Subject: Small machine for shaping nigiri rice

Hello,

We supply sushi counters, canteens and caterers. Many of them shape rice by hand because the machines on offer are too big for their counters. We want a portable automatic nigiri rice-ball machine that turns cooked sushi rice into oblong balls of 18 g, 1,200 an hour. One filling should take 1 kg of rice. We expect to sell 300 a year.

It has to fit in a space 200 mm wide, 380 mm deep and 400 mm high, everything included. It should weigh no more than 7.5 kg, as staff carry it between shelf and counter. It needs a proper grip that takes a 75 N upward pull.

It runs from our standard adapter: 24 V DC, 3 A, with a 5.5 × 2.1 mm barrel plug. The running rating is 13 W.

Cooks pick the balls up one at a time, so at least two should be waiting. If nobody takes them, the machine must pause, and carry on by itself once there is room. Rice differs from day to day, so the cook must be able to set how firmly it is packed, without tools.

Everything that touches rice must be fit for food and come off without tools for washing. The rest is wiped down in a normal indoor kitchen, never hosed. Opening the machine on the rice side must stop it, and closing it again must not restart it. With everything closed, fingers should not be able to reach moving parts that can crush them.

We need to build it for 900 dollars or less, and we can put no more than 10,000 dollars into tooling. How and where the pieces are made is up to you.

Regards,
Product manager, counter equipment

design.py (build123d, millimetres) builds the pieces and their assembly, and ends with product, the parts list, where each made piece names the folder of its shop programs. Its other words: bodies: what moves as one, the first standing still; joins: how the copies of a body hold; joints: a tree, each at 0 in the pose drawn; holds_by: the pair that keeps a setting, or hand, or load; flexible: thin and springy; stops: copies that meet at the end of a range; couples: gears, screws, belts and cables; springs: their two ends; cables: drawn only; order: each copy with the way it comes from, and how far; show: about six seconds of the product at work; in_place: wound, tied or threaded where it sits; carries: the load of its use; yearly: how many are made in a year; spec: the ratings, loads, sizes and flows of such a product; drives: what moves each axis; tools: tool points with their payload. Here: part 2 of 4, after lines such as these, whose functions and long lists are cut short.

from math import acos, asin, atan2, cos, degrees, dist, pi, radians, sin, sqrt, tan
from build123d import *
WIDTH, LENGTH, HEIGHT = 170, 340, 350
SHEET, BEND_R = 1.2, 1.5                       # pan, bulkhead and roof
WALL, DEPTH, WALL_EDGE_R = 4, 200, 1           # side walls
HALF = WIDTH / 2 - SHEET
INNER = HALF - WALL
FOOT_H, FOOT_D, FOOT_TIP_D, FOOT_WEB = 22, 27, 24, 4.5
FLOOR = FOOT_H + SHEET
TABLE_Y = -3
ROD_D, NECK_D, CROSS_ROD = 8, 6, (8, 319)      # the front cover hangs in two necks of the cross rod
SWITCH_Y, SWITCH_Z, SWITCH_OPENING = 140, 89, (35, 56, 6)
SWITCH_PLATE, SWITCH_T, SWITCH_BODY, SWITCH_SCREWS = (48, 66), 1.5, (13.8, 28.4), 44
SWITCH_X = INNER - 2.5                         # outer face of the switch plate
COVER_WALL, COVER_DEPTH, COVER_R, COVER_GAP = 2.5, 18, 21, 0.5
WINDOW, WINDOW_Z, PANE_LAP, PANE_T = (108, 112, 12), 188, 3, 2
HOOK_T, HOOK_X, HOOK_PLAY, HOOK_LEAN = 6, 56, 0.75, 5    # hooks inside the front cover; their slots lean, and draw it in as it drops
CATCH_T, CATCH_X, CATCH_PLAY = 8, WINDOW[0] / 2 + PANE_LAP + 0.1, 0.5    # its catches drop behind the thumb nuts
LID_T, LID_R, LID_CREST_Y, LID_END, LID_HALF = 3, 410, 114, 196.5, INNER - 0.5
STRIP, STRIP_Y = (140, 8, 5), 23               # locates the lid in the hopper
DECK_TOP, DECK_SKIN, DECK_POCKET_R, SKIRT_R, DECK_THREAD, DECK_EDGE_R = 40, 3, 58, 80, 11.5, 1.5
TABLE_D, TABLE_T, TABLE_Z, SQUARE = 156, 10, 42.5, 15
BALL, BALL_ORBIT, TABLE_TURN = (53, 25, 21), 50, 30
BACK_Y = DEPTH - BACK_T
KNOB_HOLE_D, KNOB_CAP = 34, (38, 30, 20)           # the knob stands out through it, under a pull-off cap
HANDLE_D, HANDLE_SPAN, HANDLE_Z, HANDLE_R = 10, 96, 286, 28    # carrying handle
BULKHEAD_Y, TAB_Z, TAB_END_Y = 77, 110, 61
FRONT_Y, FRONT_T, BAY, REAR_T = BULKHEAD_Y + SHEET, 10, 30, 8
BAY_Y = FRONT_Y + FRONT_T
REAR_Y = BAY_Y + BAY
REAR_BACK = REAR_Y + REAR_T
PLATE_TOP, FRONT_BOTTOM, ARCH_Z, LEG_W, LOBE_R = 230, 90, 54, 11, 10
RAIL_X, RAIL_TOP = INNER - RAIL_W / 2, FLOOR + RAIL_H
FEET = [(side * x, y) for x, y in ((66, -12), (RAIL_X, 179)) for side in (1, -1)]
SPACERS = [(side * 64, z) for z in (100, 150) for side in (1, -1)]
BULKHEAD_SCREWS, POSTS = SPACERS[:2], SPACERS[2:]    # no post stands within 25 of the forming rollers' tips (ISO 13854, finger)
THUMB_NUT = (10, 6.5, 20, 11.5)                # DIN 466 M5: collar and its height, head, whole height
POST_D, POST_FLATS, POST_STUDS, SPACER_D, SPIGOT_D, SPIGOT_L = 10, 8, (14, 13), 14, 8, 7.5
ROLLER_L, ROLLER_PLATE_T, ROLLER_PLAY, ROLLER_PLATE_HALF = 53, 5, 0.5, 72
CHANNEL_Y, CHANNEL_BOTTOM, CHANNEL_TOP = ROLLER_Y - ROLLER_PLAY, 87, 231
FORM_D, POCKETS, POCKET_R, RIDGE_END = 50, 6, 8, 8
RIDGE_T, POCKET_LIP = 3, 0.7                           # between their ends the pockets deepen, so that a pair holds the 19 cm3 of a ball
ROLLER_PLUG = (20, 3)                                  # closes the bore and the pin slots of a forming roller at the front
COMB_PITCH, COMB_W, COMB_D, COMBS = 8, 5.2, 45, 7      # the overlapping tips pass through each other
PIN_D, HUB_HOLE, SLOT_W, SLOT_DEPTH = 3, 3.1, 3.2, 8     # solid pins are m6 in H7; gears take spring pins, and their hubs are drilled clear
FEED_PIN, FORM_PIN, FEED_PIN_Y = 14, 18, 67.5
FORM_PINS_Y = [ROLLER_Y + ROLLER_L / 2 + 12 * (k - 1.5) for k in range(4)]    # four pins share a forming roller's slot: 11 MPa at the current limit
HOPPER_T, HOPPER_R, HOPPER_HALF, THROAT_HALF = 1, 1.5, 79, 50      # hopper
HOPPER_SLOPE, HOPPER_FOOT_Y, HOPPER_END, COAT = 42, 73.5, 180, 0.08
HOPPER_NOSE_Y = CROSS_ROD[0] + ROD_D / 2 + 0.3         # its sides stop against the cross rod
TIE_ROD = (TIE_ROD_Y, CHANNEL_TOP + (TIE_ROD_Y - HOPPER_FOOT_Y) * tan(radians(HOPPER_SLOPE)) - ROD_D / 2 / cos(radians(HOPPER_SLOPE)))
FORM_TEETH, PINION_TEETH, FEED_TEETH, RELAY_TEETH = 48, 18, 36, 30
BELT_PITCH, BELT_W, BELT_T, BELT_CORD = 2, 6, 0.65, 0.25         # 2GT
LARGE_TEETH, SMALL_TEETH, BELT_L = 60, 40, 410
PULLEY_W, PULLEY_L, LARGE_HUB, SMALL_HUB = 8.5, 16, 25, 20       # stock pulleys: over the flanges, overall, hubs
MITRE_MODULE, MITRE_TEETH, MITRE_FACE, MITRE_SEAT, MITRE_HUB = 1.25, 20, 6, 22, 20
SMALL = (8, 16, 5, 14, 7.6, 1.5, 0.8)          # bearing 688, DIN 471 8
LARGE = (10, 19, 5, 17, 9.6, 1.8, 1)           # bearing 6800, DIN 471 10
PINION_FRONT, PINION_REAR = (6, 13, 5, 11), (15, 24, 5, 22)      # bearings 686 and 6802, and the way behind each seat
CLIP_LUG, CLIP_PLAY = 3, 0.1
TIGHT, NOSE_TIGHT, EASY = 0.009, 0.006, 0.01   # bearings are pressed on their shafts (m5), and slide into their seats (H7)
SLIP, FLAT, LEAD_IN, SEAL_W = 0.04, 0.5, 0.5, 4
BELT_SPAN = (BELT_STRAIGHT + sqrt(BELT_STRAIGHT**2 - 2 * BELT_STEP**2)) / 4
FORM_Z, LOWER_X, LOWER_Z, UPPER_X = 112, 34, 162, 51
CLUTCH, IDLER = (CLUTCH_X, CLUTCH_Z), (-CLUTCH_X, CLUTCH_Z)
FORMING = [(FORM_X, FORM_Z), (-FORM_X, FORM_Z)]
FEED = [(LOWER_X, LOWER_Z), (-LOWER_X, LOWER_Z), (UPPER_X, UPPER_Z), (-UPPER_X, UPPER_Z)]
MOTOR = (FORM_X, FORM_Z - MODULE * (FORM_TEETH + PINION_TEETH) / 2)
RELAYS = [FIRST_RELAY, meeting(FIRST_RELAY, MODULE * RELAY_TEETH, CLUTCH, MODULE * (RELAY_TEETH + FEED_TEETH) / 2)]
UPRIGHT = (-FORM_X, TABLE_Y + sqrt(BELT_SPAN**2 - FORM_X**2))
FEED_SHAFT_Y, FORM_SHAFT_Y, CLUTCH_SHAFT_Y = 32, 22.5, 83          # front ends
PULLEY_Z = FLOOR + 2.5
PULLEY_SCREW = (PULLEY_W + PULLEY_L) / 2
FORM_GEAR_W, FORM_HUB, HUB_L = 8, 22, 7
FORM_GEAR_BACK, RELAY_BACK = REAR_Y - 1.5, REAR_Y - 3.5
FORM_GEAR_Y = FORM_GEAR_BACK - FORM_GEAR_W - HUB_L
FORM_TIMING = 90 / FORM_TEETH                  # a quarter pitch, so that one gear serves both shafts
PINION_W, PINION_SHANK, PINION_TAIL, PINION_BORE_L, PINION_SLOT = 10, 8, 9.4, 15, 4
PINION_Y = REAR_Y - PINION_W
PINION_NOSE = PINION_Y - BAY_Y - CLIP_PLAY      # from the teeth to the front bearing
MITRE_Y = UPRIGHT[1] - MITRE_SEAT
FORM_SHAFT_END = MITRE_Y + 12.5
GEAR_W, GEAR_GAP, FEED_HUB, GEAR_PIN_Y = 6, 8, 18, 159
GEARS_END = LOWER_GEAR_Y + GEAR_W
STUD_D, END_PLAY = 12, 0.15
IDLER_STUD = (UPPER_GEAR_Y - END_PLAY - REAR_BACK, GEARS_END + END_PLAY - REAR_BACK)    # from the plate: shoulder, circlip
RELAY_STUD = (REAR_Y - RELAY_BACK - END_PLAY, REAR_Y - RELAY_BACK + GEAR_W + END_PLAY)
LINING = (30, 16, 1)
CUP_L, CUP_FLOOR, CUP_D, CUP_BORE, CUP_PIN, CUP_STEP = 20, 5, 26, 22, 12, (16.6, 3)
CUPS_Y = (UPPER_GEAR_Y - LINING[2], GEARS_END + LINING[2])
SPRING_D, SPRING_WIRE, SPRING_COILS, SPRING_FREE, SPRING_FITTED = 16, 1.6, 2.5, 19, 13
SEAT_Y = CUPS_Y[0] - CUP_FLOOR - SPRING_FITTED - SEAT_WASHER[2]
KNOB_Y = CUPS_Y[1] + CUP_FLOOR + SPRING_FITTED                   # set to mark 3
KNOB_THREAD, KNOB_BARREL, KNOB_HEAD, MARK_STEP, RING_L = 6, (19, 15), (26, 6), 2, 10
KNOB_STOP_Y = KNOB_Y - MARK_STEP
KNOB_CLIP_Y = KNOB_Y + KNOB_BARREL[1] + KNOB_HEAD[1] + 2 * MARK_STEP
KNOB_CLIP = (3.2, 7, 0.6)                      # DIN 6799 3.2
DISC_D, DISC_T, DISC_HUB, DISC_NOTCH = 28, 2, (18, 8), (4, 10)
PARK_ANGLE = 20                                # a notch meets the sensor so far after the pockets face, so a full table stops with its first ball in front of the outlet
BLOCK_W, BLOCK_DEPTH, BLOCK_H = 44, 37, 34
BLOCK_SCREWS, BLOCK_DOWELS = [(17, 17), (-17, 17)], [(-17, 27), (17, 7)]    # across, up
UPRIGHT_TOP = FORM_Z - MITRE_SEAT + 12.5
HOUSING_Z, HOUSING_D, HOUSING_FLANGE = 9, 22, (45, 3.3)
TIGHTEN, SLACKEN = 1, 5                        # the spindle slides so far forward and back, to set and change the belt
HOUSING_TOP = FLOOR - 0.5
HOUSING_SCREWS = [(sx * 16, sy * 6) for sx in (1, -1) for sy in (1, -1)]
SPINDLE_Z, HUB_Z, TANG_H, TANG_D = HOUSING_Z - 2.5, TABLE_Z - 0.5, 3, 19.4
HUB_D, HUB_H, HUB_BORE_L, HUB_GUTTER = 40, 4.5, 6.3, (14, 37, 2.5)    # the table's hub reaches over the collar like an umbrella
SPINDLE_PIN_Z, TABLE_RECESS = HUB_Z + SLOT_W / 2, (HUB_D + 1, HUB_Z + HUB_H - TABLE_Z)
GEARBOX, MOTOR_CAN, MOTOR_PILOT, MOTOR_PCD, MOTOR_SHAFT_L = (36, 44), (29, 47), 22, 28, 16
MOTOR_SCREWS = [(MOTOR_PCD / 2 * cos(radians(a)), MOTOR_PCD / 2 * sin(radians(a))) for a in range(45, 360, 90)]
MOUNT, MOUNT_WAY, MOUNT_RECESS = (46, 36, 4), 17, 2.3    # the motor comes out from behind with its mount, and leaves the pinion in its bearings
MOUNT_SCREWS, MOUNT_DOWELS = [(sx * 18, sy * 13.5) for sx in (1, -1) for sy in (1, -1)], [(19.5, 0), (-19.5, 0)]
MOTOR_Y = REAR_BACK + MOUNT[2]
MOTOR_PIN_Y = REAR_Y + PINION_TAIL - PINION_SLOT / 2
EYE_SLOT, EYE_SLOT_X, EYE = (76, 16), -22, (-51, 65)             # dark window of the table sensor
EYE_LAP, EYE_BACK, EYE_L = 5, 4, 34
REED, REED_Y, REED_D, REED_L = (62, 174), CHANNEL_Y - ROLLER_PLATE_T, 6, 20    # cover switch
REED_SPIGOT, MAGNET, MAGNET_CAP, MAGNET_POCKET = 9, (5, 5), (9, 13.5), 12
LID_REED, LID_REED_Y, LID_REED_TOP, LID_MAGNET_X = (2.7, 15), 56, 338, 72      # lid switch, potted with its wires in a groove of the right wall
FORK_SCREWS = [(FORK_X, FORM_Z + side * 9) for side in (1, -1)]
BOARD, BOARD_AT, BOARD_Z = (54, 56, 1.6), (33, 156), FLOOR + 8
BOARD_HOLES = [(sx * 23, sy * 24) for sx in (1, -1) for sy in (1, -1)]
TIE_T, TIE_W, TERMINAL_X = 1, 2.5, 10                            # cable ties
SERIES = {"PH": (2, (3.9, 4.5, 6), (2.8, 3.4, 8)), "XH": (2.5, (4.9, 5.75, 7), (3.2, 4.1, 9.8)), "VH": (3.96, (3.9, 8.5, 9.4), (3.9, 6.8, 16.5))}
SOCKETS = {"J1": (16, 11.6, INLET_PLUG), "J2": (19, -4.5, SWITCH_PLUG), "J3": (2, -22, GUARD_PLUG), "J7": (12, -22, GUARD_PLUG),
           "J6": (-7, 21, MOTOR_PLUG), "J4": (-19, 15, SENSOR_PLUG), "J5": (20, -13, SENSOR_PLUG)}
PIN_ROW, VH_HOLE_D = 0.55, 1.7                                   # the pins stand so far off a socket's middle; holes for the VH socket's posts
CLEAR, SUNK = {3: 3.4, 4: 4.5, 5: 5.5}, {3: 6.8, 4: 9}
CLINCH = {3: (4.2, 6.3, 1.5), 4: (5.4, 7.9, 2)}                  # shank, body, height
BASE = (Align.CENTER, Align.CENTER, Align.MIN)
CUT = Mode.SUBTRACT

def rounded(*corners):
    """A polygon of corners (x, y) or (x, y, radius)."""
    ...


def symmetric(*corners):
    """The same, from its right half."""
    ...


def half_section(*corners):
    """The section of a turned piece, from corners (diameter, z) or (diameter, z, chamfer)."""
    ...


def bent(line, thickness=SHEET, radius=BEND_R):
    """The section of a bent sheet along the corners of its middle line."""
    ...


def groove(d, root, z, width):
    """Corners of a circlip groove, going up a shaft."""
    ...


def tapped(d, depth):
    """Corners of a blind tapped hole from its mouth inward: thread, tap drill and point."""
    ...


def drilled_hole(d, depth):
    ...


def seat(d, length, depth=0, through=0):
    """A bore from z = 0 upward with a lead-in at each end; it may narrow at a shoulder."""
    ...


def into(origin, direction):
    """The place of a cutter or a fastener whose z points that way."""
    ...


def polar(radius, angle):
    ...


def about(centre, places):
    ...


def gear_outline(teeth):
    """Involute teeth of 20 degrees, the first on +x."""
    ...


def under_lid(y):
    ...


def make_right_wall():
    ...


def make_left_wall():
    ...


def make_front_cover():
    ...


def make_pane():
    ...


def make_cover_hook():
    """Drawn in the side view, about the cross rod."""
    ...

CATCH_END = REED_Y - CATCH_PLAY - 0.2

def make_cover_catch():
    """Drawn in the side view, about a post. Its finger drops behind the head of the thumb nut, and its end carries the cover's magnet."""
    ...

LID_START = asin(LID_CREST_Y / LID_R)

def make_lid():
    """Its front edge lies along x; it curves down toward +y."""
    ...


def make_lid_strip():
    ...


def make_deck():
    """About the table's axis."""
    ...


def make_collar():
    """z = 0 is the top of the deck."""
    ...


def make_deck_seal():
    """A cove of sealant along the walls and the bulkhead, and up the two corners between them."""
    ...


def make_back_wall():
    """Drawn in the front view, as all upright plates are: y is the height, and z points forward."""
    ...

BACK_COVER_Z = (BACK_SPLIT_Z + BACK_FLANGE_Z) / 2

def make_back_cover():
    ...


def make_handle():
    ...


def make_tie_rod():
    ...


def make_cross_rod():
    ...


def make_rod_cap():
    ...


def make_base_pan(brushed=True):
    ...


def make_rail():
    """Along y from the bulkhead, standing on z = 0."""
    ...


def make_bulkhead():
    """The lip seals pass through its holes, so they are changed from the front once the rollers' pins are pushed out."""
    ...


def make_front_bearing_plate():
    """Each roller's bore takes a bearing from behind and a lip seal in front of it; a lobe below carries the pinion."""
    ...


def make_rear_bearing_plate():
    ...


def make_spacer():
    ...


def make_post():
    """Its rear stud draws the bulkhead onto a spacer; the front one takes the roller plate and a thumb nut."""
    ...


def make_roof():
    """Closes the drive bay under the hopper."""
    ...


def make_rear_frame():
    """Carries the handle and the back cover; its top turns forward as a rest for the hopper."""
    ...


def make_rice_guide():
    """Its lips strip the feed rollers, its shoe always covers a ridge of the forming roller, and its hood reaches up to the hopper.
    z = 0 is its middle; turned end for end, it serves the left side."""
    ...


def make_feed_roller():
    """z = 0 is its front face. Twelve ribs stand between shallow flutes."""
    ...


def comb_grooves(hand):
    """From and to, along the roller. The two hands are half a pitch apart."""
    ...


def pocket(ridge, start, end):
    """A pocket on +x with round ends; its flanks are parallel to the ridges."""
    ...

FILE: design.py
def forming_roller(hand):
    bore, pockets = LARGE[0] + 0.1, (pocket(RIDGE_END, -POCKET_R - 1, ROLLER_L + POCKET_R + 1), pocket(RIDGE_T, POCKET_LIP, ROLLER_L - POCKET_LIP))
    with BuildPart() as roller:
        revolve(half_section((bore, 0, 0.6), (FORM_D, 0), (FORM_D, ROLLER_L), (bore, ROLLER_L, 0.6)), Axis.Z)
        for start, end in comb_grooves(hand):
            revolve(half_section((COMB_D, start), (FORM_D + 2, start), (FORM_D + 2, end), (COMB_D, end)), Axis.Z, mode=CUT)
        for room in pockets:
            with PolarLocations(0, POCKETS):
                add(room, mode=CUT)
        with BuildSketch():
            Rectangle(SLOT_W, FORM_PIN + 0.6)
        extrude(amount=ROLLER_L, mode=CUT)
        Cylinder(ROLLER_PLUG[0] / 2, ROLLER_PLUG[1], align=BASE, mode=CUT)
    return roller.part


def make_right_forming_roller():
    return forming_roller(1)


def make_left_forming_roller():
    return forming_roller(0)


def make_roller_plug():
    """z = 0 is its front face, flush with the roller's."""
    with BuildPart() as piece:
        Cylinder(ROLLER_PLUG[0] / 2, ROLLER_PLUG[1], align=BASE)
    return piece.part


def make_turntable():
    with BuildPart() as table:
        with BuildSketch():
            Circle(TABLE_D / 2)
        extrude(amount=TABLE_T)
        fillet(table.edges().sort_by(Axis.Z)[-1], 1)
        with BuildSketch():
            RectangleRounded(SQUARE, SQUARE, 1.6)
        extrude(amount=TABLE_T, mode=CUT)
        Cylinder(TABLE_RECESS[0] / 2, TABLE_RECESS[1], align=BASE, mode=CUT)
    return table.part


HOPPER_IN = HOPPER_HALF - HOPPER_T
FLAP_FOOT = CHANNEL_TOP + HOPPER_T                     # inner face of the side flaps, at the throat
FLAP_TOP = FLAP_FOOT + HOPPER_IN - THROAT_HALF
HOPPER_FRONT = CHANNEL_Y - HOPPER_T


def floor_y(z):
    """Where the underside of the hopper's floor is at that height."""
    return HOPPER_FOOT_Y + (z - CHANNEL_TOP) / tan(radians(HOPPER_SLOPE))


def make_hopper_right():
    """An upright side whose lower edge turns in at 45 degrees over the upper feed roller; its nose drops behind the cross rod."""
    setback, drop = HOPPER_R * tan(radians(22.5)), HOPPER_T * sqrt(0.5)
    low, knee = FLAP_TOP + setback, floor_y(FLAP_TOP - 1)
    heel = CHANNEL_TOP + (HOPPER_END - HOPPER_FOOT_Y) * tan(radians(HOPPER_SLOPE))
    flap = Plane((THROAT_HALF, 0, FLAP_FOOT), x_dir=(0, 1, 0), z_dir=(1, 0, -1))
    run = (HOPPER_IN - THROAT_HALF) * sqrt(2) - setback
    with BuildPart() as side:
        with BuildSketch(Plane.YZ.offset(HOPPER_IN)):
            with BuildLine():
                rim = [(y, under_lid(y) - COAT) for y in (HOPPER_END, LID_CREST_Y, HOPPER_NOSE_Y)]
                Polyline(rim[2], (HOPPER_NOSE_Y, CROSS_ROD[1] - 4), (HOPPER_FRONT, CROSS_ROD[1] - 14),
                         (HOPPER_FRONT, low), (knee, low), (floor_y(low + 1), low + 1), (HOPPER_END, heel), rim[0])
                ThreePointArc(*rim)
            make_face()
        extrude(amount=HOPPER_T)
        with BuildSketch(Plane.XY.offset(low)):
            with Locations((HOPPER_IN, HOPPER_FRONT)):
                Rectangle(HOPPER_T, knee - HOPPER_FRONT, align=Align.MIN)
        revolve(axis=Axis((HOPPER_IN - HOPPER_R, 0, low), (0, 1, 0)), revolution_arc=45)
        extrude(flap * rounded((HOPPER_FRONT, 0), (floor_y(FLAP_FOOT - drop), 0), (knee, run), (HOPPER_FRONT, run)), amount=HOPPER_T, dir=flap.z_dir)
    return side.part


def make_hopper_left():
    with BuildPart() as side:
        add(make_hopper_right())
        mirror(about=Plane.YZ, mode=Mode.REPLACE)
    return side.part


def make_hopper_front():
    """Stands on the front roller plate; its lip reaches forward under the lid."""
    y, below = CHANNEL_Y - HOPPER_T / 2, HOPPER_T / 2 + 0.15
    with BuildPart() as front:
        extrude(Plane.YZ * bent([(y, CHANNEL_TOP), (y, under_lid(y) - below), (1, under_lid(1) - below)], HOPPER_T, HOPPER_R), amount=HOPPER_IN, both=True)
        shape = symmetric((THROAT_HALF - HOPPER_T, CHANNEL_TOP), (HOPPER_IN, FLAP_TOP, HOPPER_R), (HOPPER_IN, HEIGHT))
        extrude(Plane.XZ * shape, amount=DEPTH, both=True, mode=Mode.INTERSECT)
    return front.part


def make_hopper_floor():
    """Lies in its own slope: y runs up it from the throat, and its end turns upright."""
    slope, mid = radians(HOPPER_SLOPE), HOPPER_T / 2
    run = (HOPPER_END - mid - HOPPER_FOOT_Y + mid * sin(slope)) / cos(slope)
    rise = under_lid(HOPPER_END) - 0.2 - CHANNEL_TOP - run * sin(slope) - mid * cos(slope)
    with BuildPart() as floor:
        extrude(Plane.YZ * bent([(0, mid), (run, mid), (run + rise * sin(slope), mid + rise * cos(slope))], HOPPER_T, HOPPER_R), amount=HOPPER_IN, both=True)
        shape = symmetric((THROAT_HALF - HOPPER_T, 0), (HOPPER_IN, (FLAP_TOP - CHANNEL_TOP) / sin(slope), 3), (HOPPER_IN, HEIGHT))
        extrude(shape, amount=DEPTH, both=True, mode=Mode.INTERSECT)
    return floor.part


def make_rice_ball():
    with BuildPart() as ball:
        Box(*BALL, align=BASE)
        fillet(ball.edges(), 9)
    return ball.part


# ---------------------------------------------------------------- drive
def journal(size, start):
    """Corners of a shaft from its front bearing to behind the rear one, with two circlip grooves; z = 0 lies at y = start."""
    d, root, width, end = size[0] + TIGHT, size[4], size[6] + CLIP_PLAY, REAR_Y + size[2] + 1 - start
    return (*groove(d, root, BAY_Y - start, width), *groove(d, root, REAR_Y - width - start, width), (d, end), (size[0] - SLIP, end))


def roller_shaft(size, start, end, pins, flats=()):
    d, seal = size[0], FRONT_Y - 1 - start
    with BuildPart() as shaft:
        revolve(half_section((0, 0), (d - SLIP, 0, 1), (d - SLIP, seal), (d + TIGHT, seal), *journal(size, start), (d - SLIP, end - start, 0.5), (0, end - start)), Axis.Z)
        with Locations([into((0, 0, y - start), (0, 1, 0)) for y in pins]):
            Hole(PIN_D / 2)
        for y in flats:
            with Locations((FLAT - d / 2 - 1, 0, y - start)):
                Box(2, d, 6, mode=CUT)
    return shaft.part


FEED_SHAFT_PINS = (FEED_PIN_Y, GEAR_PIN_Y)
FORM_SHAFT_PINS, FORM_SHAFT_FLATS = (*FORM_PINS_Y, FORM_GEAR_Y + HUB_L / 2), (MITRE_Y + 4,)
CUP_PINS_Y, CLUTCH_GEAR_PIN_Y = (CUPS_Y[0] - CUP_FLOOR / 2, CUPS_Y[1] + CUP_FLOOR / 2), RELAY_BACK - GEAR_W - GEAR_GAP / 2
CLUTCH_PINS = (CLUTCH_GEAR_PIN_Y, GEAR_PIN_Y, *CUP_PINS_Y)


def make_feed_shaft():
    return roller_shaft(SMALL, FEED_SHAFT_Y, GEARS_END + 1, FEED_SHAFT_PINS)


def make_forming_shaft():
    return roller_shaft(LARGE, FORM_SHAFT_Y, FORM_SHAFT_END, FORM_SHAFT_PINS, FORM_SHAFT_FLATS)


def make_clutch_shaft():
    d, start = SMALL[0], CLUTCH_SHAFT_Y
    stop, clip = KNOB_STOP_Y - start, KNOB_CLIP_Y - start
    with BuildPart() as shaft:
        revolve(half_section((0, 0), (d + TIGHT, 0, 0.5), *journal(SMALL, start), *groove(d - SLIP, SMALL[4], SEAT_Y - SMALL[6] - start, SMALL[6] + CLIP_PLAY),
                             (d - SLIP, stop, 0.3), (4.6, stop), (4.6, stop + 2), (KNOB_THREAD, stop + 2), (KNOB_THREAD, clip - 0.05),
                             (KNOB_CLIP[0], clip - 0.05), (KNOB_CLIP[0], clip + KNOB_CLIP[2]), (4.8, clip + KNOB_CLIP[2]), (4.8, clip + 2.5, 0.3), (0, clip + 2.5)), Axis.Z)
        with Locations([into((0, 0, y - start), (0, 1, 0)) for y in CLUTCH_PINS]):
            Hole(PIN_D / 2)
    return shaft.part


def gear_stud(shoulder, clip):
    """z = 0 is the face of the rear bearing plate; a screw from the other face draws its spigot in."""
    d, spigot = SMALL[0] - SLIP, SPIGOT_D - 0.03
    with BuildPart() as stud:
        revolve(half_section(*[(d, z - SPIGOT_L) for d, z in reversed(tapped(5, 11))], (spigot, -SPIGOT_L, 0.4), (spigot, 0), (STUD_D, 0, 0.3), (STUD_D, shoulder, 0.3),
                             (d, shoulder), *groove(d, SMALL[4], clip, SMALL[6] + CLIP_PLAY), (d, clip + 3, 0.5), (0, clip + 3)), Axis.Z)
    return stud.part


def make_idler_stud():
    return gear_stud(*IDLER_STUD)


def make_relay_stud():
    return gear_stud(*RELAY_STUD)


def make_idler_sleeve():
    length = GEAR_GAP - 2 * END_PLAY
    with BuildPart() as sleeve:
        revolve(half_section((8.1, 0), (STUD_D, 0, 0.3), (STUD_D, length, 0.3), (8.1, length, 0.3)), Axis.Z)
    return sleeve.part


def gear(teeth, width, bore, hub=None):
    """Teeth from z = 0 up; a hub (diameter, length) stands on them."""
    length = width + (hub[1] if hub else 0)
    with BuildPart() as wheel:
        extrude(gear_outline(teeth), amount=width, dir=(0, 0, 1))
        if hub:
            revolve(half_section((0, width), (hub[0], width), (hub[0], length, 0.4), (0, length)), Axis.Z)
        revolve(half_section((0, 0), (bore + 0.8, 0), (bore, 0.4), (bore, length - 0.4), (bore + 0.8, length), (0, length)), Axis.Z, mode=CUT)
    return wheel.part


def make_forming_gear():
    with BuildPart() as wheel:
        add(gear(FORM_TEETH, FORM_GEAR_W, LARGE[0], (FORM_HUB, HUB_L)))
        with Locations(into((0, 0, FORM_GEAR_W + HUB_L / 2), (*polar(1, radians(90 - FORM_TIMING)), 0))):
            Hole(HUB_HOLE / 2)
    return wheel.part


def make_pinion():
    """It runs in a bearing in each plate, so the gearbox gives torque only, through a cross pin in the slot. z = 0 is the front of its teeth."""
    nose, tail, bore = PINION_FRONT[0] + NOSE_TIGHT, PINION_REAR[0] + TIGHT, SMALL[0] + 0.1
    start, end = -PINION_NOSE - PINION_FRONT[2], PINION_W + PINION_TAIL
    with BuildPart() as wheel:
        extrude(gear_outline(PINION_TEETH), amount=PINION_W, dir=(0, 0, 1))
        revolve(half_section((0, start), (nose, start, 0.5), (nose, -PINION_NOSE), (PINION_SHANK, -PINION_NOSE), (PINION_SHANK, 0), (tail, 0), (tail, end, 0.5), (0, end)), Axis.Z)
        with Locations(into((0, 0, end), (0, 0, -1))):
            add(drilled_hole(bore, PINION_BORE_L), mode=CUT)
            Cone(bore / 2 + LEAD_IN, bore / 2, LEAD_IN, align=BASE, mode=CUT)
        with Locations((0, 0, end - PINION_SLOT)):
            Box(SLOT_W, 2 * tail, PINION_SLOT, align=BASE, mode=CUT)
    return wheel.part


def make_feed_gear():
    with BuildPart() as wheel:
        add(gear(FEED_TEETH, GEAR_W, SMALL[0], (FEED_HUB, GEAR_GAP)))
        with Locations(into((0, 0, GEAR_W + GEAR_GAP / 2), (0, 1, 0))):
            Hole(HUB_HOLE / 2)
    return wheel.part


def make_loose_gear():
    """Squeezed between the linings of a torque unit, or running free as an idler."""
    return gear(FEED_TEETH, GEAR_W, SMALL[0])


def make_relay_gear():
    """Two of them carry the drive from the right forming gear up to the clutch shaft."""
    return gear(RELAY_TEETH, GEAR_W, SMALL[0])


FLANGE_W = GEAR_GAP - 2 * LINING[2]


def make_clutch_flange():
    with BuildPart() as flange:
        revolve(half_section((SMALL[0], 0, 0.4), (LINING[0], 0, 0.3), (LINING[0], FLANGE_W, 0.3), (SMALL[0], FLANGE_W, 0.4)), Axis.Z)
        with Locations(into((0, 0, FLANGE_W / 2), (0, 1, 0))):
            Hole(HUB_HOLE / 2)
    return flange.part


def make_clutch_cup():
    """The pressure plate: it slides on a cross pin, and centres and shrouds the spring."""
    step = CUP_FLOOR + CUP_STEP[1]
    with BuildPart() as cup:
        revolve(half_section((SMALL[0], 0, 0.4), (LINING[0], 0, 0.3), (LINING[0], CUP_FLOOR, 0.3), (CUP_D, CUP_FLOOR), (CUP_D, CUP_L, 0.3),
                             (CUP_BORE, CUP_L, 0.4), (CUP_BORE, step), (CUP_STEP[0], step, 0.5), (CUP_STEP[0], CUP_FLOOR), (SMALL[0], CUP_FLOOR)), Axis.Z)
        with BuildSketch():
            SlotOverall(CUP_PIN + SLOT_W + 0.2, SLOT_W, rotation=90)
        extrude(amount=CUP_FLOOR, mode=CUT)
    return cup.part


def ring(outside, bore, height):
    with BuildPart() as piece:
        with BuildSketch():
            Circle(outside / 2)
            Circle(bore / 2, mode=CUT)
        extrude(amount=height)
    return piece.part


def make_lining():
    return ring(*LINING)


def make_clutch_spring():
    return ring(SPRING_D, SPRING_D - 2 * SPRING_WIRE, SPRING_FITTED)

def make_index_ring():
    """The white ring that the knob's marks are read against; z = 0 is the mouth of the cup."""
    bore, spigot = KNOB_BARREL[0] + 0.4, CUP_BORE - 0.1
    with BuildPart() as piece:
        revolve(half_section((bore, -3), (spigot, -3, 0.4), (spigot, 0), (CUP_D, 0), (CUP_D, RING_L, 1), (bore, RING_L)), Axis.Z)
    return piece.part


KNOB_MARKS = [CUPS_Y[1] + CUP_L + RING_L - KNOB_Y + MARK_STEP * (mark - 3) for mark in (1, 2, 3, 4)]


def make_knob():
    """Screwed in, it loads the spring of the lower feed pair; four grooves mark the hardness."""
    d, barrel = KNOB_BARREL
    end = barrel + KNOB_HEAD[1]
    marks = [corner for z in KNOB_MARKS for corner in groove(d, d - 0.8, z - 0.3, 0.6)]
    with BuildPart() as knob:
        revolve(half_section((KNOB_THREAD, 0), (d, 0, 0.4), *marks, (d, barrel), (KNOB_HEAD[0], barrel, 0.4), (KNOB_HEAD[0], end, 0.6), (KNOB_THREAD, end)), Axis.Z)
        with BuildSketch(Plane.XY.offset(barrel)):           # finger flutes
            with PolarLocations(KNOB_HEAD[0] / 2 + 2, 10, 18):
                Circle(3.2)
        extrude(amount=KNOB_HEAD[1], mode=CUT)
    return knob.part


def make_index_disc():
    """One notch for each pocket; the roller sensor parks the machine at a notch."""
    hub, length = DISC_HUB
    with BuildPart() as disc:
        revolve(half_section((LARGE[0], 0, 0.4), (hub, 0, 0.4), (hub, length), (DISC_D, length), (DISC_D, length + DISC_T), (LARGE[0], length + DISC_T)), Axis.Z)
        with BuildSketch(Plane.XY.offset(length)):
            with PolarLocations(DISC_NOTCH[1] + 5, POCKETS, PARK_ANGLE):
                SlotOverall(10, DISC_NOTCH[0])
        extrude(amount=DISC_T, mode=CUT)
        with Locations(into((0, 0, 4), (-1, 0, 0))):
            Cylinder(2, hub, align=BASE, mode=CUT)
    return disc.part


def make_motor_mount():
    """z = 0 lies on the rear bearing plate; the motor's pilot sits in the other face."""
    with BuildPart() as mount:
        with BuildSketch():
            RectangleRounded(*MOUNT[:2], 3)
        extrude(amount=MOUNT[2])
        with Locations((0, 0, MOUNT[2])):
            CounterBoreHole(MOUNT_WAY / 2, MOTOR_PILOT / 2, MOUNT_RECESS)
        with Locations([into((x, y, 0), (0, 0, -1)) for x, y in MOTOR_SCREWS]):
            CounterSinkHole(CLEAR[3] / 2, SUNK[3] / 2, counter_sink_angle=90)
        for places, d in ((MOUNT_SCREWS, CLEAR[4]), (MOUNT_DOWELS, PIN_D + 0.05)):
            with Locations(places):
                Hole(d / 2)
    return mount.part


BLOCK_FACE = REAR_BACK - UPRIGHT[1]


def make_bearing_block():
    """About the upright shaft."""
    with BuildPart() as block:
        extrude(symmetric((BLOCK_W / 2, BLOCK_FACE), (BLOCK_W / 2, BLOCK_FACE + BLOCK_DEPTH, 1)), amount=BLOCK_H, dir=(0, 0, 1))
        with Locations(into((0, 0, 0), (0, 0, 1)), into((0, 0, BLOCK_H), (0, 0, -1))):
            add(seat(LARGE[1] + EASY, BLOCK_H, *LARGE[2:4]), mode=CUT)
        with Locations([into((x, 0, z), (0, 1, 0)) for x, z in BLOCK_SCREWS]):
            Hole(CLEAR[4] / 2)
        with Locations([into((x, BLOCK_FACE, z), (0, -1, 0)) for x, z in BLOCK_DOWELS]):
            Hole(PIN_D / 2 + 0.025, 8)
    return block.part


UPRIGHT_FLATS = (PULLEY_SCREW, FORM_Z - MITRE_SEAT + 4 - PULLEY_Z)


def make_upright_shaft():
    """z = 0 is the underside of its pulley."""
    d, width, low, end = LARGE[0] + TIGHT, LARGE[6] + CLIP_PLAY, ARCH_Z - PULLEY_Z, UPRIGHT_TOP - PULLEY_Z
    with BuildPart() as shaft:
        revolve(half_section((0, 0), (d, 0, 0.5), *groove(d, LARGE[4], low - width, width), *groove(d, LARGE[4], low + BLOCK_H, width), (d, end, 0.5), (0, end)), Axis.Z)
        with Locations([(FLAT - LARGE[0] / 2 - 1, 0, z) for z in UPRIGHT_FLATS]):
            Box(2, d, 6, mode=CUT)
    return shaft.part


def make_spindle_housing():
    """Hangs under the pan; z = 0 is its lower end."""
    top, face, width = HOUSING_TOP - HOUSING_Z, FOOT_H - HOUSING_Z, SMALL[2]
    under, bore = face - HOUSING_FLANGE[1], SMALL[1] + EASY
    with BuildPart() as housing:
        revolve(half_section((bore, 0, 0.4), (HOUSING_D, 0, 0.5), (HOUSING_D, under), (HOUSING_FLANGE[0], under, 0.4), (HOUSING_FLANGE[0], face, 0.4),
                             (HOUSING_D, face), (HOUSING_D, top, 0.3), (bore, top, 0.4), (bore, top - width), (SMALL[3], top - width),
                             (SMALL[3], width), (bore, width)), Axis.Z)
        with BuildSketch():
            with Locations(about((0, (TIGHTEN - SLACKEN) / 2), HOUSING_SCREWS)):
                SlotCenterToCenter(SLACKEN + TIGHTEN, CLEAR[3], rotation=90)
        extrude(amount=top, mode=CUT)
    return housing.part


SPINDLE_L, SPINDLE_STEP = HUB_Z + HUB_BORE_L - SPINDLE_Z, PULLEY_Z + PULLEY_L - SPINDLE_Z


def make_spindle():
    """The table's hub rests on its tip and is turned by its cross pin."""
    d, tip, width = SMALL[0] + TIGHT, SMALL[0] - SLIP, SMALL[6] + CLIP_PLAY
    with BuildPart() as spindle:
        revolve(half_section((0, 0), (d, 0, 0.5), *groove(d, SMALL[4], HOUSING_Z - width - SPINDLE_Z, width), *groove(d, SMALL[4], HOUSING_TOP - SPINDLE_Z, width),
                             (d, SPINDLE_STEP), (tip, SPINDLE_STEP), (tip, SPINDLE_L, 0.5), (0, SPINDLE_L)), Axis.Z)
        with Locations(into((0, 0, SPINDLE_PIN_Z - SPINDLE_Z), (0, 1, 0))):
            Hole(PIN_D / 2)
        with Locations((FLAT - SMALL[0] / 2 - 1, 0, PULLEY_Z + PULLEY_SCREW - SPINDLE_Z)):
            Box(2, d, 6, mode=CUT)
    return spindle.part


def make_table_hub():
    """Its square tang turns the table. What runs down beside the tang drips off its rim, outside the collar; it lifts off for washing."""
    boss, rim, gutter = HUB_GUTTER
    top = HUB_H + TANG_H
    with BuildPart() as hub:
        revolve(half_section((0, HUB_BORE_L), (SMALL[0], HUB_BORE_L), (SMALL[0], 0, 0.4), (boss, 0), (boss, gutter), (rim, gutter), (rim, 0), (HUB_D, 0), (HUB_D, HUB_H, 0.5),
                             (TANG_D, HUB_H), (TANG_D, top, 0.6), (0, top)), Axis.Z)
        with BuildSketch(Plane.XY.offset(HUB_H)):
            Circle(TANG_D)
            Rectangle(SQUARE - 0.2, SQUARE - 0.2, mode=CUT)
        extrude(amount=TANG_H, mode=CUT)
        with BuildSketch():
            SlotOverall(CUP_PIN + SLOT_W + 0.2, SLOT_W, rotation=90)
        extrude(amount=SLOT_W, mode=CUT)
    return hub.part


# ---------------------------------------------------------------- electrics
def make_sensor_window():
    """Its pad fills the slot in the bulkhead, and the table sensor is screwed through it."""
    with BuildPart() as window:
        with BuildSketch():
            RectangleRounded(EYE_SLOT[0] + 2 * EYE_LAP, EYE_SLOT[1] + 2 * EYE_LAP, 6)
            with Locations((MOTOR[0] - EYE_SLOT_X, MOTOR[1] - EYE[1])):      # clear of the pinion's lobe
                Circle(LOBE_R + 1, mode=CUT)
        extrude(amount=-EYE_BACK)
        with BuildSketch():
            RectangleRounded(EYE_SLOT[0] - 0.4, EYE_SLOT[1] - 0.4, 5.8)
        extrude(amount=SHEET)
        with Locations((EYE[0] - EYE_SLOT_X, 0)):
            Hole(6)
    return window.part


REED_POST_L = BULKHEAD_Y - REED_Y


def make_switch_post():
    """A tube that carries the cover switch forward, and its lead back through the bulkhead."""
    end, spigot = BAY_Y - REED_Y, REED_SPIGOT + 0.04
    with BuildPart() as post:
        revolve(half_section((REED_D, 0), (POST_D, 0, 0.8), (POST_D, REED_POST_L), (spigot, REED_POST_L), (spigot, end, 0.5), (REED_D, end)), Axis.Z)
    return post.part


def make_magnet_cap():
    d, height = MAGNET_CAP
    with BuildPart() as cap:
        revolve(half_section((MAGNET[0] + 0.1, 0), (d, 0), (d, height, 0.5), (0, height), (0, MAGNET_POCKET), (MAGNET[0] + 0.1, MAGNET_POCKET)), Axis.Z)
    return cap.part


def pin_span(series, ways):
    return SERIES[series][0] * (ways - 1)


def make_board():
    x, y, kind = SOCKETS["J2"]
    with BuildPart() as board:
        with BuildSketch():
            Rectangle(*BOARD[:2])
            with Locations(BOARD_HOLES):
                Circle(1.6, mode=CUT)
            with Locations([(x + side * pin_span(*kind) / 2, y + PIN_ROW) for side in (1, -1)]):
                Circle(VH_HOLE_D / 2, mode=CUT)
        extrude(amount=BOARD[2])
    return board.part


# ---------------------------------------------------------------- bought pieces
def make_screw(head, d, length):
    """Heads: cap (ISO 4762), button (ISO 7380), flanged (ISO 7380-2), pan (ISO 7045), sunk (ISO 10642)."""
    dome = {"button": (1.9 * d, 0.55 * d), "flanged": (1.9 * d, 0.55 * d), "pan": ({3: 5.6, 4: 8, 5: 9.5}[d], {3: 2.4, 4: 3.1, 5: 3.7}[d])}
    shank = ((0, -length), (d, -length, 0.12 * d))
    with BuildPart() as screw:
        if head == "sunk":
            top = 0
            revolve(half_section(*shank, (d, -0.62 * d), (2.24 * d, 0), (0, 0)), Axis.Z)
        elif head in dome:
            across, top = dome[head]
            revolve(half_section(*shank, (d, 0), (across, 0), (across, top), (0, top)), Axis.Z)
            fillet(screw.edges().sort_by(Axis.Z)[-1], top * (0.6 if head == "pan" else 0.85))
            if head == "flanged":
                Cylinder(1.18 * d, 0.8, align=BASE)
        else:
            across, top = 1.5 * d + 1, d
            revolve(half_section(*shank, (d, 0), (across, 0), (across, top, 0.1 * d), (0, top)), Axis.Z)
        with BuildSketch(Plane.XY.offset(top)):
            if head == "pan":
                Rectangle(d, 0.2 * d)
                Rectangle(0.2 * d, d)
            else:
                RegularPolygon((d - 1 if head == "cap" else d / 2 + 0.5) / 2, 6, major_radius=False)
        extrude(amount=-0.4 * d, mode=CUT)
    return screw.part


def make_set_screw(length):
    with BuildPart() as screw:
        revolve(half_section((0, -length), (4, -length, 0.48), (4, 0), (0, 0)), Axis.Z)
        with BuildSketch():
            RegularPolygon(1, 6, major_radius=False)
        extrude(amount=-1.5, mode=CUT)
    return screw.part


def make_pin(length):
    """ISO 2338, m6."""
    with BuildPart() as pin:
        revolve(half_section((0, 0), (PIN_D + 0.008, 0, 0.3), (PIN_D + 0.008, length, 0.3), (0, length)), Axis.Z)
    return pin.part


def make_spring_pin(length):
    """ISO 8752, as its hole closes it."""
    with BuildPart() as pin:
        revolve(half_section((1.8, 0), (PIN_D + 0.03, 0, 0.3), (PIN_D + 0.03, length, 0.3), (1.8, length)), Axis.Z)
        Box(0.3, PIN_D, length, align=(Align.CENTER, Align.MIN, Align.MIN), mode=CUT)
    return pin.part


def make_circlip(root, band, thickness):
    """DIN 471, with its lugs on +x."""
    with BuildPart() as clip:
        with BuildSketch():
            Circle(root / 2 + CLIP_LUG)
            with Locations((root, 0)):
                Rectangle(2 * root, 5.6, mode=Mode.INTERSECT)
            Circle(root / 2 + band)
            Circle(root / 2, mode=CUT)
            with Locations((root, 0)):
                Rectangle(2 * root, 0.8, mode=CUT)
                with Locations([((CLIP_LUG - root) / 2, s * 1.6) for s in (1, -1)]):
                    Circle(0.6, mode=CUT)
        extrude(amount=thickness)
    return clip.part


def make_e_clip(root, outside, thickness):
    with BuildPart() as clip:
        add(ring(outside, root, thickness))
        Box(outside, 0.87 * root, thickness, align=(Align.MIN, Align.CENTER, Align.MIN), mode=CUT)
    return clip.part


def make_inner_ring(size):
    return ring(size[0] + 0.325 * (size[1] - size[0]), size[0], size[2])


def make_outer_ring(size):
    """With its two seals, which lie a little below the faces."""
    bore, outside, width = size[:3]
    lip, land = bore + 0.38 * (outside - bore), outside - 2
    with BuildPart() as piece:
        revolve(half_section((land, 0), (outside, 0, 0.3), (outside, width, 0.3), (land, width), (land, width - 0.3), (lip, width - 0.3), (lip, 0.3), (land, 0.3)), Axis.Z)
    return piece.part


def make_seal(size):
    bore, outside = size[0], size[3]
    with BuildPart() as seal:
        revolve(half_section((bore + 1, 0), (outside, 0), (outside, SEAL_W), (outside - 1.6, SEAL_W), (outside - 1.6, 1), (bore + 2.4, 1), (bore + 2.4, 3.4),
                             (bore + 0.8, 3.4), (bore, 2.6)), Axis.Z)
    return seal.part


def make_clinch_nut(d):
    shank, body, height = CLINCH[d]
    with BuildPart() as nut:
        revolve(half_section((d, -0.9), (shank, -0.9), (shank, 0), (body, 0), (body, height), (d, height)), Axis.Z)
    return nut.part


def make_hexagon(d, across, height):
    """A thin nut, or a standoff."""
    with BuildPart() as nut:
        with BuildSketch():
            RegularPolygon(across / 2, 6, major_radius=False)
            Circle(d / 2, mode=CUT)
        extrude(amount=height)
    return nut.part


def make_thumb_nut():
    collar, neck, head, height = THUMB_NUT
    with BuildPart() as nut:
        revolve(half_section((5, 0), (collar, 0), (collar, neck), (head, neck, 0.4), (head, height, 0.4), (5, height)), Axis.Z)
    return nut.part


def make_knob_cap():
    """A rubber dome; z = 0 is the outside of the back cover."""
    outside, inside, height = KNOB_CAP
    lip = -COVER_WALL - 0.1
    with BuildPart() as dome:
        revolve(half_section((inside, lip - 1.5), (KNOB_HOLE_D - 1, lip - 1.5), (KNOB_HOLE_D + 1.4, lip), (KNOB_HOLE_D - 0.1, lip), (KNOB_HOLE_D - 0.1, 0), (outside, 0), (outside, 2, 0.5),
                             (inside + 3, 2), (inside + 3, height), (0, height), (0, height - 1.5), (inside, height - 1.5, 1.5)), Axis.Z)
        fillet(dome.edges().sort_by(Axis.Z)[-1], 3)
    return dome.part


def make_foot():
    with BuildPart() as foot:
        revolve(half_section((11, 0), (FOOT_TIP_D, 0), (FOOT_D, FOOT_H), (5.2, FOOT_H), (5.2, FOOT_H - FOOT_WEB), (11, FOOT_H - FOOT_WEB)), Axis.Z)
        fillet(foot.edges().group_by(Axis.Z)[0].sort_by(SortBy.RADIUS)[-1], 2)
    return foot.part


def pulley_radius(teeth):
    return BELT_PITCH * teeth / (2 * pi) - BELT_CORD


def make_pulley(teeth, bore, hub):
    radius, flange = pulley_radius(teeth), 0.75
    with BuildPart() as pulley:
        revolve(half_section((bore, 0, 0.3), (2 * radius + 3, 0), (2 * radius + 3, flange), (2 * radius, flange), (2 * radius, PULLEY_W - flange), (2 * radius + 3, PULLEY_W - flange),
                             (2 * radius + 3, PULLEY_W), (hub, PULLEY_W), (hub, PULLEY_L, 0.3), (bore, PULLEY_L, 0.3)), Axis.Z)
        with BuildSketch(Plane.XY.offset(flange)):
            with PolarLocations(radius - 0.2, teeth):
                Circle(0.55)
        extrude(amount=PULLEY_W - 2 * flange, mode=CUT)
        with Locations(into((0, 0, PULLEY_SCREW), (-1, 0, 0))):
            Cylinder(2, hub, align=BASE, mode=CUT)
    return pulley.part


def make_belt():
    """From the large pulley along +x to the small one."""
    span = BELT_SPAN
    lean = acos((pulley_radius(LARGE_TEETH) - pulley_radius(SMALL_TEETH)) / span)
    with BuildPart() as belt:
        for extra, mode in ((BELT_T, Mode.ADD), (0.02, CUT)):
            large, small = pulley_radius(LARGE_TEETH) + extra, pulley_radius(SMALL_TEETH) + extra
            (x0, y0), (x1, y1) = polar(large, lean), polar(small, lean)
            with BuildSketch():
                with BuildLine():
                    ThreePointArc((x0, y0), (-large, 0), (x0, -y0))
                    Line((x0, -y0), (span + x1, -y1))
                    ThreePointArc((span + x1, -y1), (span + small, 0), (span + x1, y1))
                    Line((span + x1, y1), (x0, y0))
                make_face()
            extrude(amount=BELT_W / 2, both=True, mode=mode)
    return belt.part


def make_mitre_gear():
    """z = 0 is the back of its hub, and the apex of its cone lies MITRE_SEAT above; a tooth gap lies on +x."""
    m, cone = MITRE_MODULE, MITRE_MODULE * MITRE_TEETH / sqrt(2)
    small = 1 - MITRE_FACE / cone
    on_cone = lambda scale, rise: (scale * (cone + rise) * sqrt(2), MITRE_SEAT - scale * (cone - rise) / sqrt(2))
    base = cone * cos(radians(20))
    involute = lambda r: tan(acos(base / r)) - acos(base / r)
    half_gap = lambda r: (pi * m / 2 + 0.15) / (2 * cone) + involute(max(r, base)) - involute(cone)
    flank = [polar(r, half_gap(r)) for r in (cone - 1.25 * m, base, cone - 0.4 * m, cone, cone + 0.5 * m, cone + 1.3 * m)]
    gap = [(x - cone, y) for x, y in flank] + [(x - cone, -y) for x, y in reversed(flank)]
    back_cone = lambda k: Plane((k * cone / sqrt(2), 0, MITRE_SEAT - k * cone / sqrt(2)), x_dir=(1, 0, 1), z_dir=(-1, 0, 1))
    with BuildPart() as cutter:
        loft([back_cone(k) * rounded(*[(k * x, k * y) for x, y in gap]) for k in (1.05, small - 0.05)], ruled=True)
    with BuildPart() as wheel:
        heel, toe = on_cone(1, -1.6 * m), on_cone(small, -1.6 * m)
        revolve(half_section((LARGE[0], 0, 0.4), (MITRE_HUB, 0, 0.4), (MITRE_HUB, heel[1]), heel, on_cone(1, m), on_cone(small, m), toe, (LARGE[0], toe[1])), Axis.Z)
        with PolarLocations(0, MITRE_TEETH):
            add(cutter.part, mode=CUT)
        with Locations(into((0, 0, 4), (-1, 0, 0))):
            Cylinder(2, MITRE_HUB, align=BASE, mode=CUT)
    return wheel.part


MOTOR_L = GEARBOX[1] + MOTOR_CAN[1]


def make_gearmotor():
    """z = 0 is its mounting face, and its body runs up z."""
    with BuildPart() as motor:
        revolve(half_section((8.06, -2), (MOTOR_PILOT - 0.03, -2, 0.3), (MOTOR_PILOT - 0.03, 0), (GEARBOX[0], 0, 0.5), (*GEARBOX, 0.5), (MOTOR_CAN[0], GEARBOX[1]),
                             (MOTOR_CAN[0], MOTOR_L, 1), (10, MOTOR_L), (10, MOTOR_L + 3, 0.5), (0, MOTOR_L + 3), (0, 14.1), (8.06, 14.1)), Axis.Z)
        with PolarLocations(MOTOR_PCD / 2, 4, 45):
            Cylinder(1.5, 8, align=BASE, mode=CUT)
        with GridLocations(2 * TERMINAL_X, 0, 2, 1), Locations((0, 0, MOTOR_L)):         # terminals
            Box(0.6, 2.8, 4, align=BASE)
    return motor.part


def make_motor_shaft():
    d = SMALL[0] - 0.02
    with BuildPart() as shaft:
        revolve(half_section((0, -MOTOR_SHAFT_L), (d, -MOTOR_SHAFT_L, 0.4), (d, 14), (0, 14)), Axis.Z)
        with Locations(into((0, 0, MOTOR_PIN_Y - MOTOR_Y), (0, 1, 0))):
            Hole(PIN_D / 2)
    return shaft.part


def make_switch_housing():
    """The panel's face is z = 0."""
    with BuildPart() as housing:
        with BuildSketch():
            RectangleRounded(SWITCH_BODY[0] + 4, SWITCH_BODY[1] + 4, 1)
        extrude(amount=2)
        with BuildSketch():
            Rectangle(*SWITCH_BODY)
        extrude(amount=-14)
        with Locations([(0, s * SWITCH_BODY[1] / 2, -SWITCH_T - 1.05) for s in (1, -1)]):     # snap barbs
            Box(6, 1.2, 2)
        with Locations((0, 6, -16.5), (0, -6, -16.5)):                                     # terminals
            Box(4.8, 0.8, 5)
        Box(12.4, 24.4, 16, mode=CUT)
        with Locations(into((0, 0, -1), (1, 0, 0))):
            Cylinder(1.05, SWITCH_BODY[0] - 0.8, mode=CUT)
    return housing.part


def make_switch_rocker():
    """About its pivot, in the middle position."""
    with BuildPart() as rocker:
        extrude(Plane.YZ * rounded((-11, -2), (11, -2), (10, 6.5, 0.8), (0, 4.5, 12), (-10, 6.5, 0.8)), amount=6, both=True)
        Cylinder(1, SWITCH_BODY[0] - 1, rotation=(0, 90, 0))
    return rocker.part


def make_inlet():
    with BuildPart() as jack:
        revolve(half_section((0, -13), (6.5, -13), (6.5, -8), (8, -8), (8, 0), (10, 0), (10, 2), (5.7, 2), (5.7, -8), (2, -8), (2, 0), (0, 0)), Axis.Z)
    return jack.part


def make_cable_bush():
    """z = 0 is the underside of its head."""
    with BuildPart() as bush:
        revolve(half_section((4, -REAR_T), (SPIGOT_D, -REAR_T, 0.5), (SPIGOT_D, 0), (11, 0), (11, 2, 0.6), (4, 2, 0.6)), Axis.Z)
    return bush.part


def make_cable_tie(d, leads, lead_d):
    """Round a body of that diameter and the leads that lie on it; its head is on -y."""
    with BuildPart() as tie:
        for extra, mode in ((TIE_T, Mode.ADD), (0, CUT)):
            with BuildSketch():
                Circle(d / 2 + extra)
                with Locations(leads):
                    Circle(lead_d / 2 + 0.2 + extra)
                with Locations((0, -d / 2 - 2)):
                    Rectangle(4.5, 3.5, mode=Mode.ADD if extra else Mode.PRIVATE)
            extrude(amount=TIE_W / 2, both=True, mode=mode)
    return tie.part


def make_table_sensor():
    """z = 0 is its lens."""
    with BuildPart() as sensor:
        revolve(half_section((0, 0), (12, 0, 0.5), (12, EYE_L - 4), (9, EYE_L - 4), (5, EYE_L), (0, EYE_L)), Axis.Z)
    return sensor.part


def make_roller_sensor():
    """A fork on a foot; its arms point to -x."""
    slot = MITRE_Y + DISC_HUB[1] + DISC_T / 2 - REAR_BACK
    with BuildPart() as fork:
        with BuildSketch():
            RectangleRounded(7, 25, 2)
            with GridLocations(0, dist(*FORK_SCREWS), 1, 2):
                Circle(1.6, mode=CUT)
        extrude(amount=3)
        side = rounded((3.5, 3), (3.5, slot + 6), (-9.5, slot + 6), (-9.5, slot + 2.5), (-3.5, slot + 2.5), (-3.5, slot - 2.5), (-9.5, slot - 2.5), (-9.5, slot - 6),
                       (-3.5, slot - 6), (-3.5, 3))
        extrude(Plane.XZ * side, amount=3, both=True)
    return fork.part


def make_plain(d, length):
    """A magnet, or the barrel of a reed switch."""
    with BuildPart() as piece:
        revolve(half_section((0, 0), (d, 0, 0.15), (d, length, 0.15), (0, length)), Axis.Z)
    return piece.part


def make_socket(series, ways):
    """A keyed socket with the plug of its lead in it."""
    with BuildPart() as socket:
        for beyond, width, height in SERIES[series][1:]:
            Box(pin_span(series, ways) + beyond, width, height, align=BASE)
    return socket.part


# ---------------------------------------------------------------- places
def rearward(axis, y, turn=0):
    """On an axis (x, z), with the piece's z to the back, turned counter-clockwise as seen from the front."""
    return Location(Plane((axis[0], y, axis[1]), x_dir=(cos(radians(turn)), 0, sin(radians(turn))), z_dir=(0, 1, 0)))


def forward(axis, y, turn=0):
    return Location(Plane((axis[0], y, axis[1]), x_dir=(cos(radians(turn)), 0, sin(radians(turn))), z_dir=(0, -1, 0)))


def sideways(x, y=0, z=0):
    return Location(Plane((x, y, z), x_dir=(0, 1, 0), z_dir=(1, 0, 0)))


def across(place, length):
    """A cross pin through the shaft at that place."""
    return place * Rot(90, 0, 0) * Pos(0, 0, -length / 2)


def on_flat(place, d, length):
    """A set screw on the flat of the shaft at that place."""
    return place * Pos(FLAT - d / 2 - length, 0, 0) * Rot(0, -90, 0)


def meshed(axis, teeth, mate, mate_teeth, mate_turn, near=0):
    """The turn, nearest to the one asked for, at which a gear's teeth fall into its mate's gaps."""
    line, step = degrees(atan2(axis[1] - mate[1], axis[0] - mate[0])), 360 / teeth
    turn = line + 180 - (mate_turn - line) * mate_teeth / teeth + step / 2
    return near + (turn - near + step / 2) % step - step / 2


def heading(start, end):
    return degrees(atan2(end[1] - start[1], end[0] - start[0]))


SIDES, ORIGIN = (1, -1), (0, 0)
UP, DOWN, TO_FRONT, TO_BACK = (0, 0, 1), (0, 0, -1), (0, -1, 0), (0, 1, 0)
RELAY_TURNS = [meshed(RELAYS[0], RELAY_TEETH, FORMING[0], FORM_TEETH, FORM_TIMING)]
RELAY_TURNS.append(meshed(RELAYS[1], RELAY_TEETH, RELAYS[0], RELAY_TEETH, RELAY_TURNS[0]))
CLUTCH_TURN = meshed(CLUTCH, FEED_TEETH, RELAYS[1], RELAY_TEETH, RELAY_TURNS[1])
IDLER_TURN = meshed(IDLER, FEED_TEETH, CLUTCH, FEED_TEETH, CLUTCH_TURN)
FEED_TURNS = [meshed(axis, FEED_TEETH, mate, FEED_TEETH, turn, near)
              for axis, (mate, turn), near in zip(FEED, [(CLUTCH, CLUTCH_TURN), (IDLER, IDLER_TURN)] * 2, (90, 90, 0, 0))]
MOTOR_TURN = meshed(MOTOR, PINION_TEETH, FORMING[0], FORM_TEETH, FORM_TIMING, 180)
UPRIGHT_TURN = 180 / MITRE_TEETH
FEEDS = list(zip(FEED, FEED_TURNS))
SMALL_SHAFTS = FEED + [CLUTCH]
on_clutch = lambda y: rearward(CLUTCH, y, CLUTCH_TURN)
on_upright = lambda z: Pos(*UPRIGHT, z) * Rot(0, 0, UPRIGHT_TURN)
on_spindle = lambda z: Pos(0, TABLE_Y, z) * Rot(0, 0, TABLE_TURN)
on_board = lambda x, y, z: Pos(BOARD_AT[0] + x, BOARD_AT[1] + y, z)
sockets_for = lambda kind: [on_board(x, y, BOARD_Z + BOARD[2]) for x, y, taken in SOCKETS.values() if taken == kind]
on_lid = lambda angle: Pos(0, LID_CREST_Y, HEIGHT - LID_R) * Rot(degrees(angle), 0, 0) * Pos(0, 0, LID_R - LID_T)

SMALL_BEARINGS = [*[rearward(axis, y) for y in (BAY_Y - SMALL[2], REAR_Y) for axis in SMALL_SHAFTS], on_spindle(HOUSING_TOP - SMALL[2]), on_spindle(HOUSING_Z)]
LARGE_BEARINGS = [*[rearward(axis, y) for y in (BAY_Y - LARGE[2], REAR_Y) for axis in FORMING], on_upright(ARCH_Z + BLOCK_H - LARGE[2]), on_upright(ARCH_Z)]
SMALL_CLIPS = [*[rearward(axis, y, -90) for y in (BAY_Y, REAR_Y - SMALL[6]) for axis in SMALL_SHAFTS], Pos(0, TABLE_Y, HOUSING_TOP), Pos(0, TABLE_Y, HOUSING_Z - SMALL[6]),
               rearward(CLUTCH, SEAT_Y - SMALL[6], -90), rearward(IDLER, GEARS_END + END_PLAY, -90), *[forward(axis, RELAY_BACK - GEAR_W - END_PLAY) for axis in RELAYS]]
LARGE_CLIPS = [*[rearward(axis, y, -90) for y in (BAY_Y, REAR_Y - LARGE[6]) for axis in FORMING], Pos(*UPRIGHT, ARCH_Z + BLOCK_H), Pos(*UPRIGHT, ARCH_Z - LARGE[6])]
MITRES = [rearward(FORMING[1], MITRE_Y), on_upright(FORM_Z - MITRE_SEAT)]
DISC_AT = rearward(FORMING[0], MITRE_Y)
PINION_BEARINGS = {PINION_FRONT: rearward(MOTOR, PINION_Y - PINION_NOSE - PINION_FRONT[2]), PINION_REAR: rearward(MOTOR, REAR_Y)}
CATCHES_X = (CATCH_X, -CATCH_X - CATCH_T)
LID_MAGNET = on_lid(asin((LID_CREST_Y - LID_REED_Y) / (LID_R - LID_T))) * Pos(LID_MAGNET_X, 0, -0.03) * Rot(180, 0, 0)
COVER_IN = COVER_WALL - COVER_DEPTH
ROCKER_PIVOT = (SWITCH_X - 1, SWITCH_Y, SWITCH_Z)

if __name__ == "__main__":
    rail, foot, spacer, post, stud, cap, hook = make_rail(), make_foot(), make_spacer(), make_post(), make_relay_stud(), make_rod_cap(), make_cover_hook()
    feed_shaft, forming_shaft, feed_roller, ball = make_feed_shaft(), make_forming_shaft(), make_feed_roller(), make_rice_ball()
    feed_gear, loose_gear, relay_gear, forming_gear, mitre = make_feed_gear(), make_loose_gear(), make_relay_gear(), make_forming_gear(), make_mitre_gear()
    cup, lining, spring, thumb_nut, standoff = make_clutch_cup(), make_lining(), make_clutch_spring(), make_thumb_nut(), make_hexagon(3, 5.5, BOARD_Z - FLOOR)
    inner, outer, seal = ({size: make(size) for size in (SMALL, LARGE)} for make in (make_inner_ring, make_outer_ring, make_seal))
    clip = {size: make_circlip(*size[4:]) for size in (SMALL, LARGE)}
    pin, spring_pin = {length: make_pin(length) for length in (CUP_PIN, FEED_PIN, FORM_PIN)}, make_spring_pin(FORM_PIN)
    catch, magnet, guide, roller_plug = make_cover_catch(), make_plain(*MAGNET), make_rice_guide(), make_roller_plug()
    set_screw, clinch, socket = {n: make_set_screw(n) for n in (4, 6)}, {d: make_clinch_nut(d) for d in (3, 4)}, {kind: make_socket(*kind) for _, _, kind in SOCKETS.values()}
    screw = {size: make_screw(*size) for size in (
        ("sunk", 4, 8), ("sunk", 3, 10), ("button", 3, 12), ("button", 4, 8), ("button", 4, 10), ("button", 5, 12), ("flanged", 5, 10), ("pan", 3, 5), ("pan", 3, 6),
        ("pan", 3, 8), ("pan", 5, 16), ("cap", 4, 25), ("cap", 4, 45), ("cap", 5, 12))}
    assembly = Compound(children=[
        Pos(0, 0, FOOT_H) * make_base_pan(),  # Base pan-1
        *[Pos(s * RAIL_X, FRONT_Y, FLOOR) * rail for s in SIDES],  # Rail
        *[Pos(x, y) * foot for x, y in FEET],  # Foot
        Pos(0, TABLE_Y) * make_deck(),  # Deck-1

        Pos(0, TABLE_Y, DECK_TOP) * make_collar(),  # Collar-1
        Pos(0, 0, 0) * make_deck_seal(),  # Deck seal-1
        forward(ORIGIN, FRONT_Y) * make_bulkhead(),  # Bulkhead-1
        forward(ORIGIN, BAY_Y) * make_front_bearing_plate(),  # Front bearing plate-1
        forward(ORIGIN, REAR_BACK) * make_rear_bearing_plate(),  # Rear bearing plate-1
        *[rearward(axis, BAY_Y) * spacer for axis in SPACERS],  # Spacer
        *[rearward(axis, CHANNEL_Y) * post for axis in POSTS],  # Post
        Pos(0, 0, PLATE_TOP) * make_roof(),  # Roof-1
        forward(ORIGIN, BACK_Y) * make_rear_frame(),  # Rear frame-1
        sideways(INNER) * make_right_wall(),  # Right wall-1
        sideways(-INNER) * make_left_wall(),  # Left wall-1
        sideways(-INNER, *CROSS_ROD) * make_cross_rod(),  # Cross rod-1
        sideways(-INNER, *TIE_ROD) * make_tie_rod(),  # Tie rod-1
        *[sideways(s * HALF, *TIE_ROD) * Rot(0, 90 - 90 * s, 90) * cap for s in SIDES],  # Rod cap
        forward(ORIGIN, DEPTH) * make_back_wall(),  # Back wall-1
        rearward((0, BACK_COVER_Z), BACK_Y) * make_back_cover(),  # Back cover-1
        rearward(CLUTCH, BACK_Y + COVER_WALL) * make_knob_cap(),  # Knob cap-1
        rearward((0, HANDLE_Z), BACK_Y) * make_handle(),  # Handle-1
        Pos(0, 0, 0) * make_front_cover(),  # Front cover-1
        rearward((0, WINDOW_Z), COVER_IN) * make_pane(),  # Pane-1
        *[sideways(x, *CROSS_ROD) * hook for x in (HOOK_X, -HOOK_X - HOOK_T)],  # Cover hook
        *[sideways(x, 0, POSTS[0][1]) * catch for x in CATCHES_X],  # Cover catch
        *[forward((x + CATCH_T / 2, REED[1]), CATCH_END - 1) * magnet for x in CATCHES_X],  # Magnet
        LID_MAGNET * make_magnet_cap(),  # Magnet cap-1
        LID_MAGNET * Pos(0, 0, MAGNET_POCKET - MAGNET[1]) * magnet,  # Magnet-3
        on_lid(LID_START) * make_lid(),  # Lid-1
        on_lid(asin((LID_CREST_Y - STRIP_Y + 1) / (LID_R - LID_T))) * Pos(0, 0, -STRIP[2] - 0.03) * make_lid_strip(),  # Lid strip-1
        Pos(0, 0, 0) * make_hopper_right(),  # Hopper right-1
        Pos(0, 0, 0) * make_hopper_left(),  # Hopper left-1
        Pos(0, 0, 0) * make_hopper_front(),  # Hopper front-1
        Pos(0, HOPPER_FOOT_Y, CHANNEL_TOP) * Rot(HOPPER_SLOPE, 0, 0) * make_hopper_floor(),  # Hopper floor-1
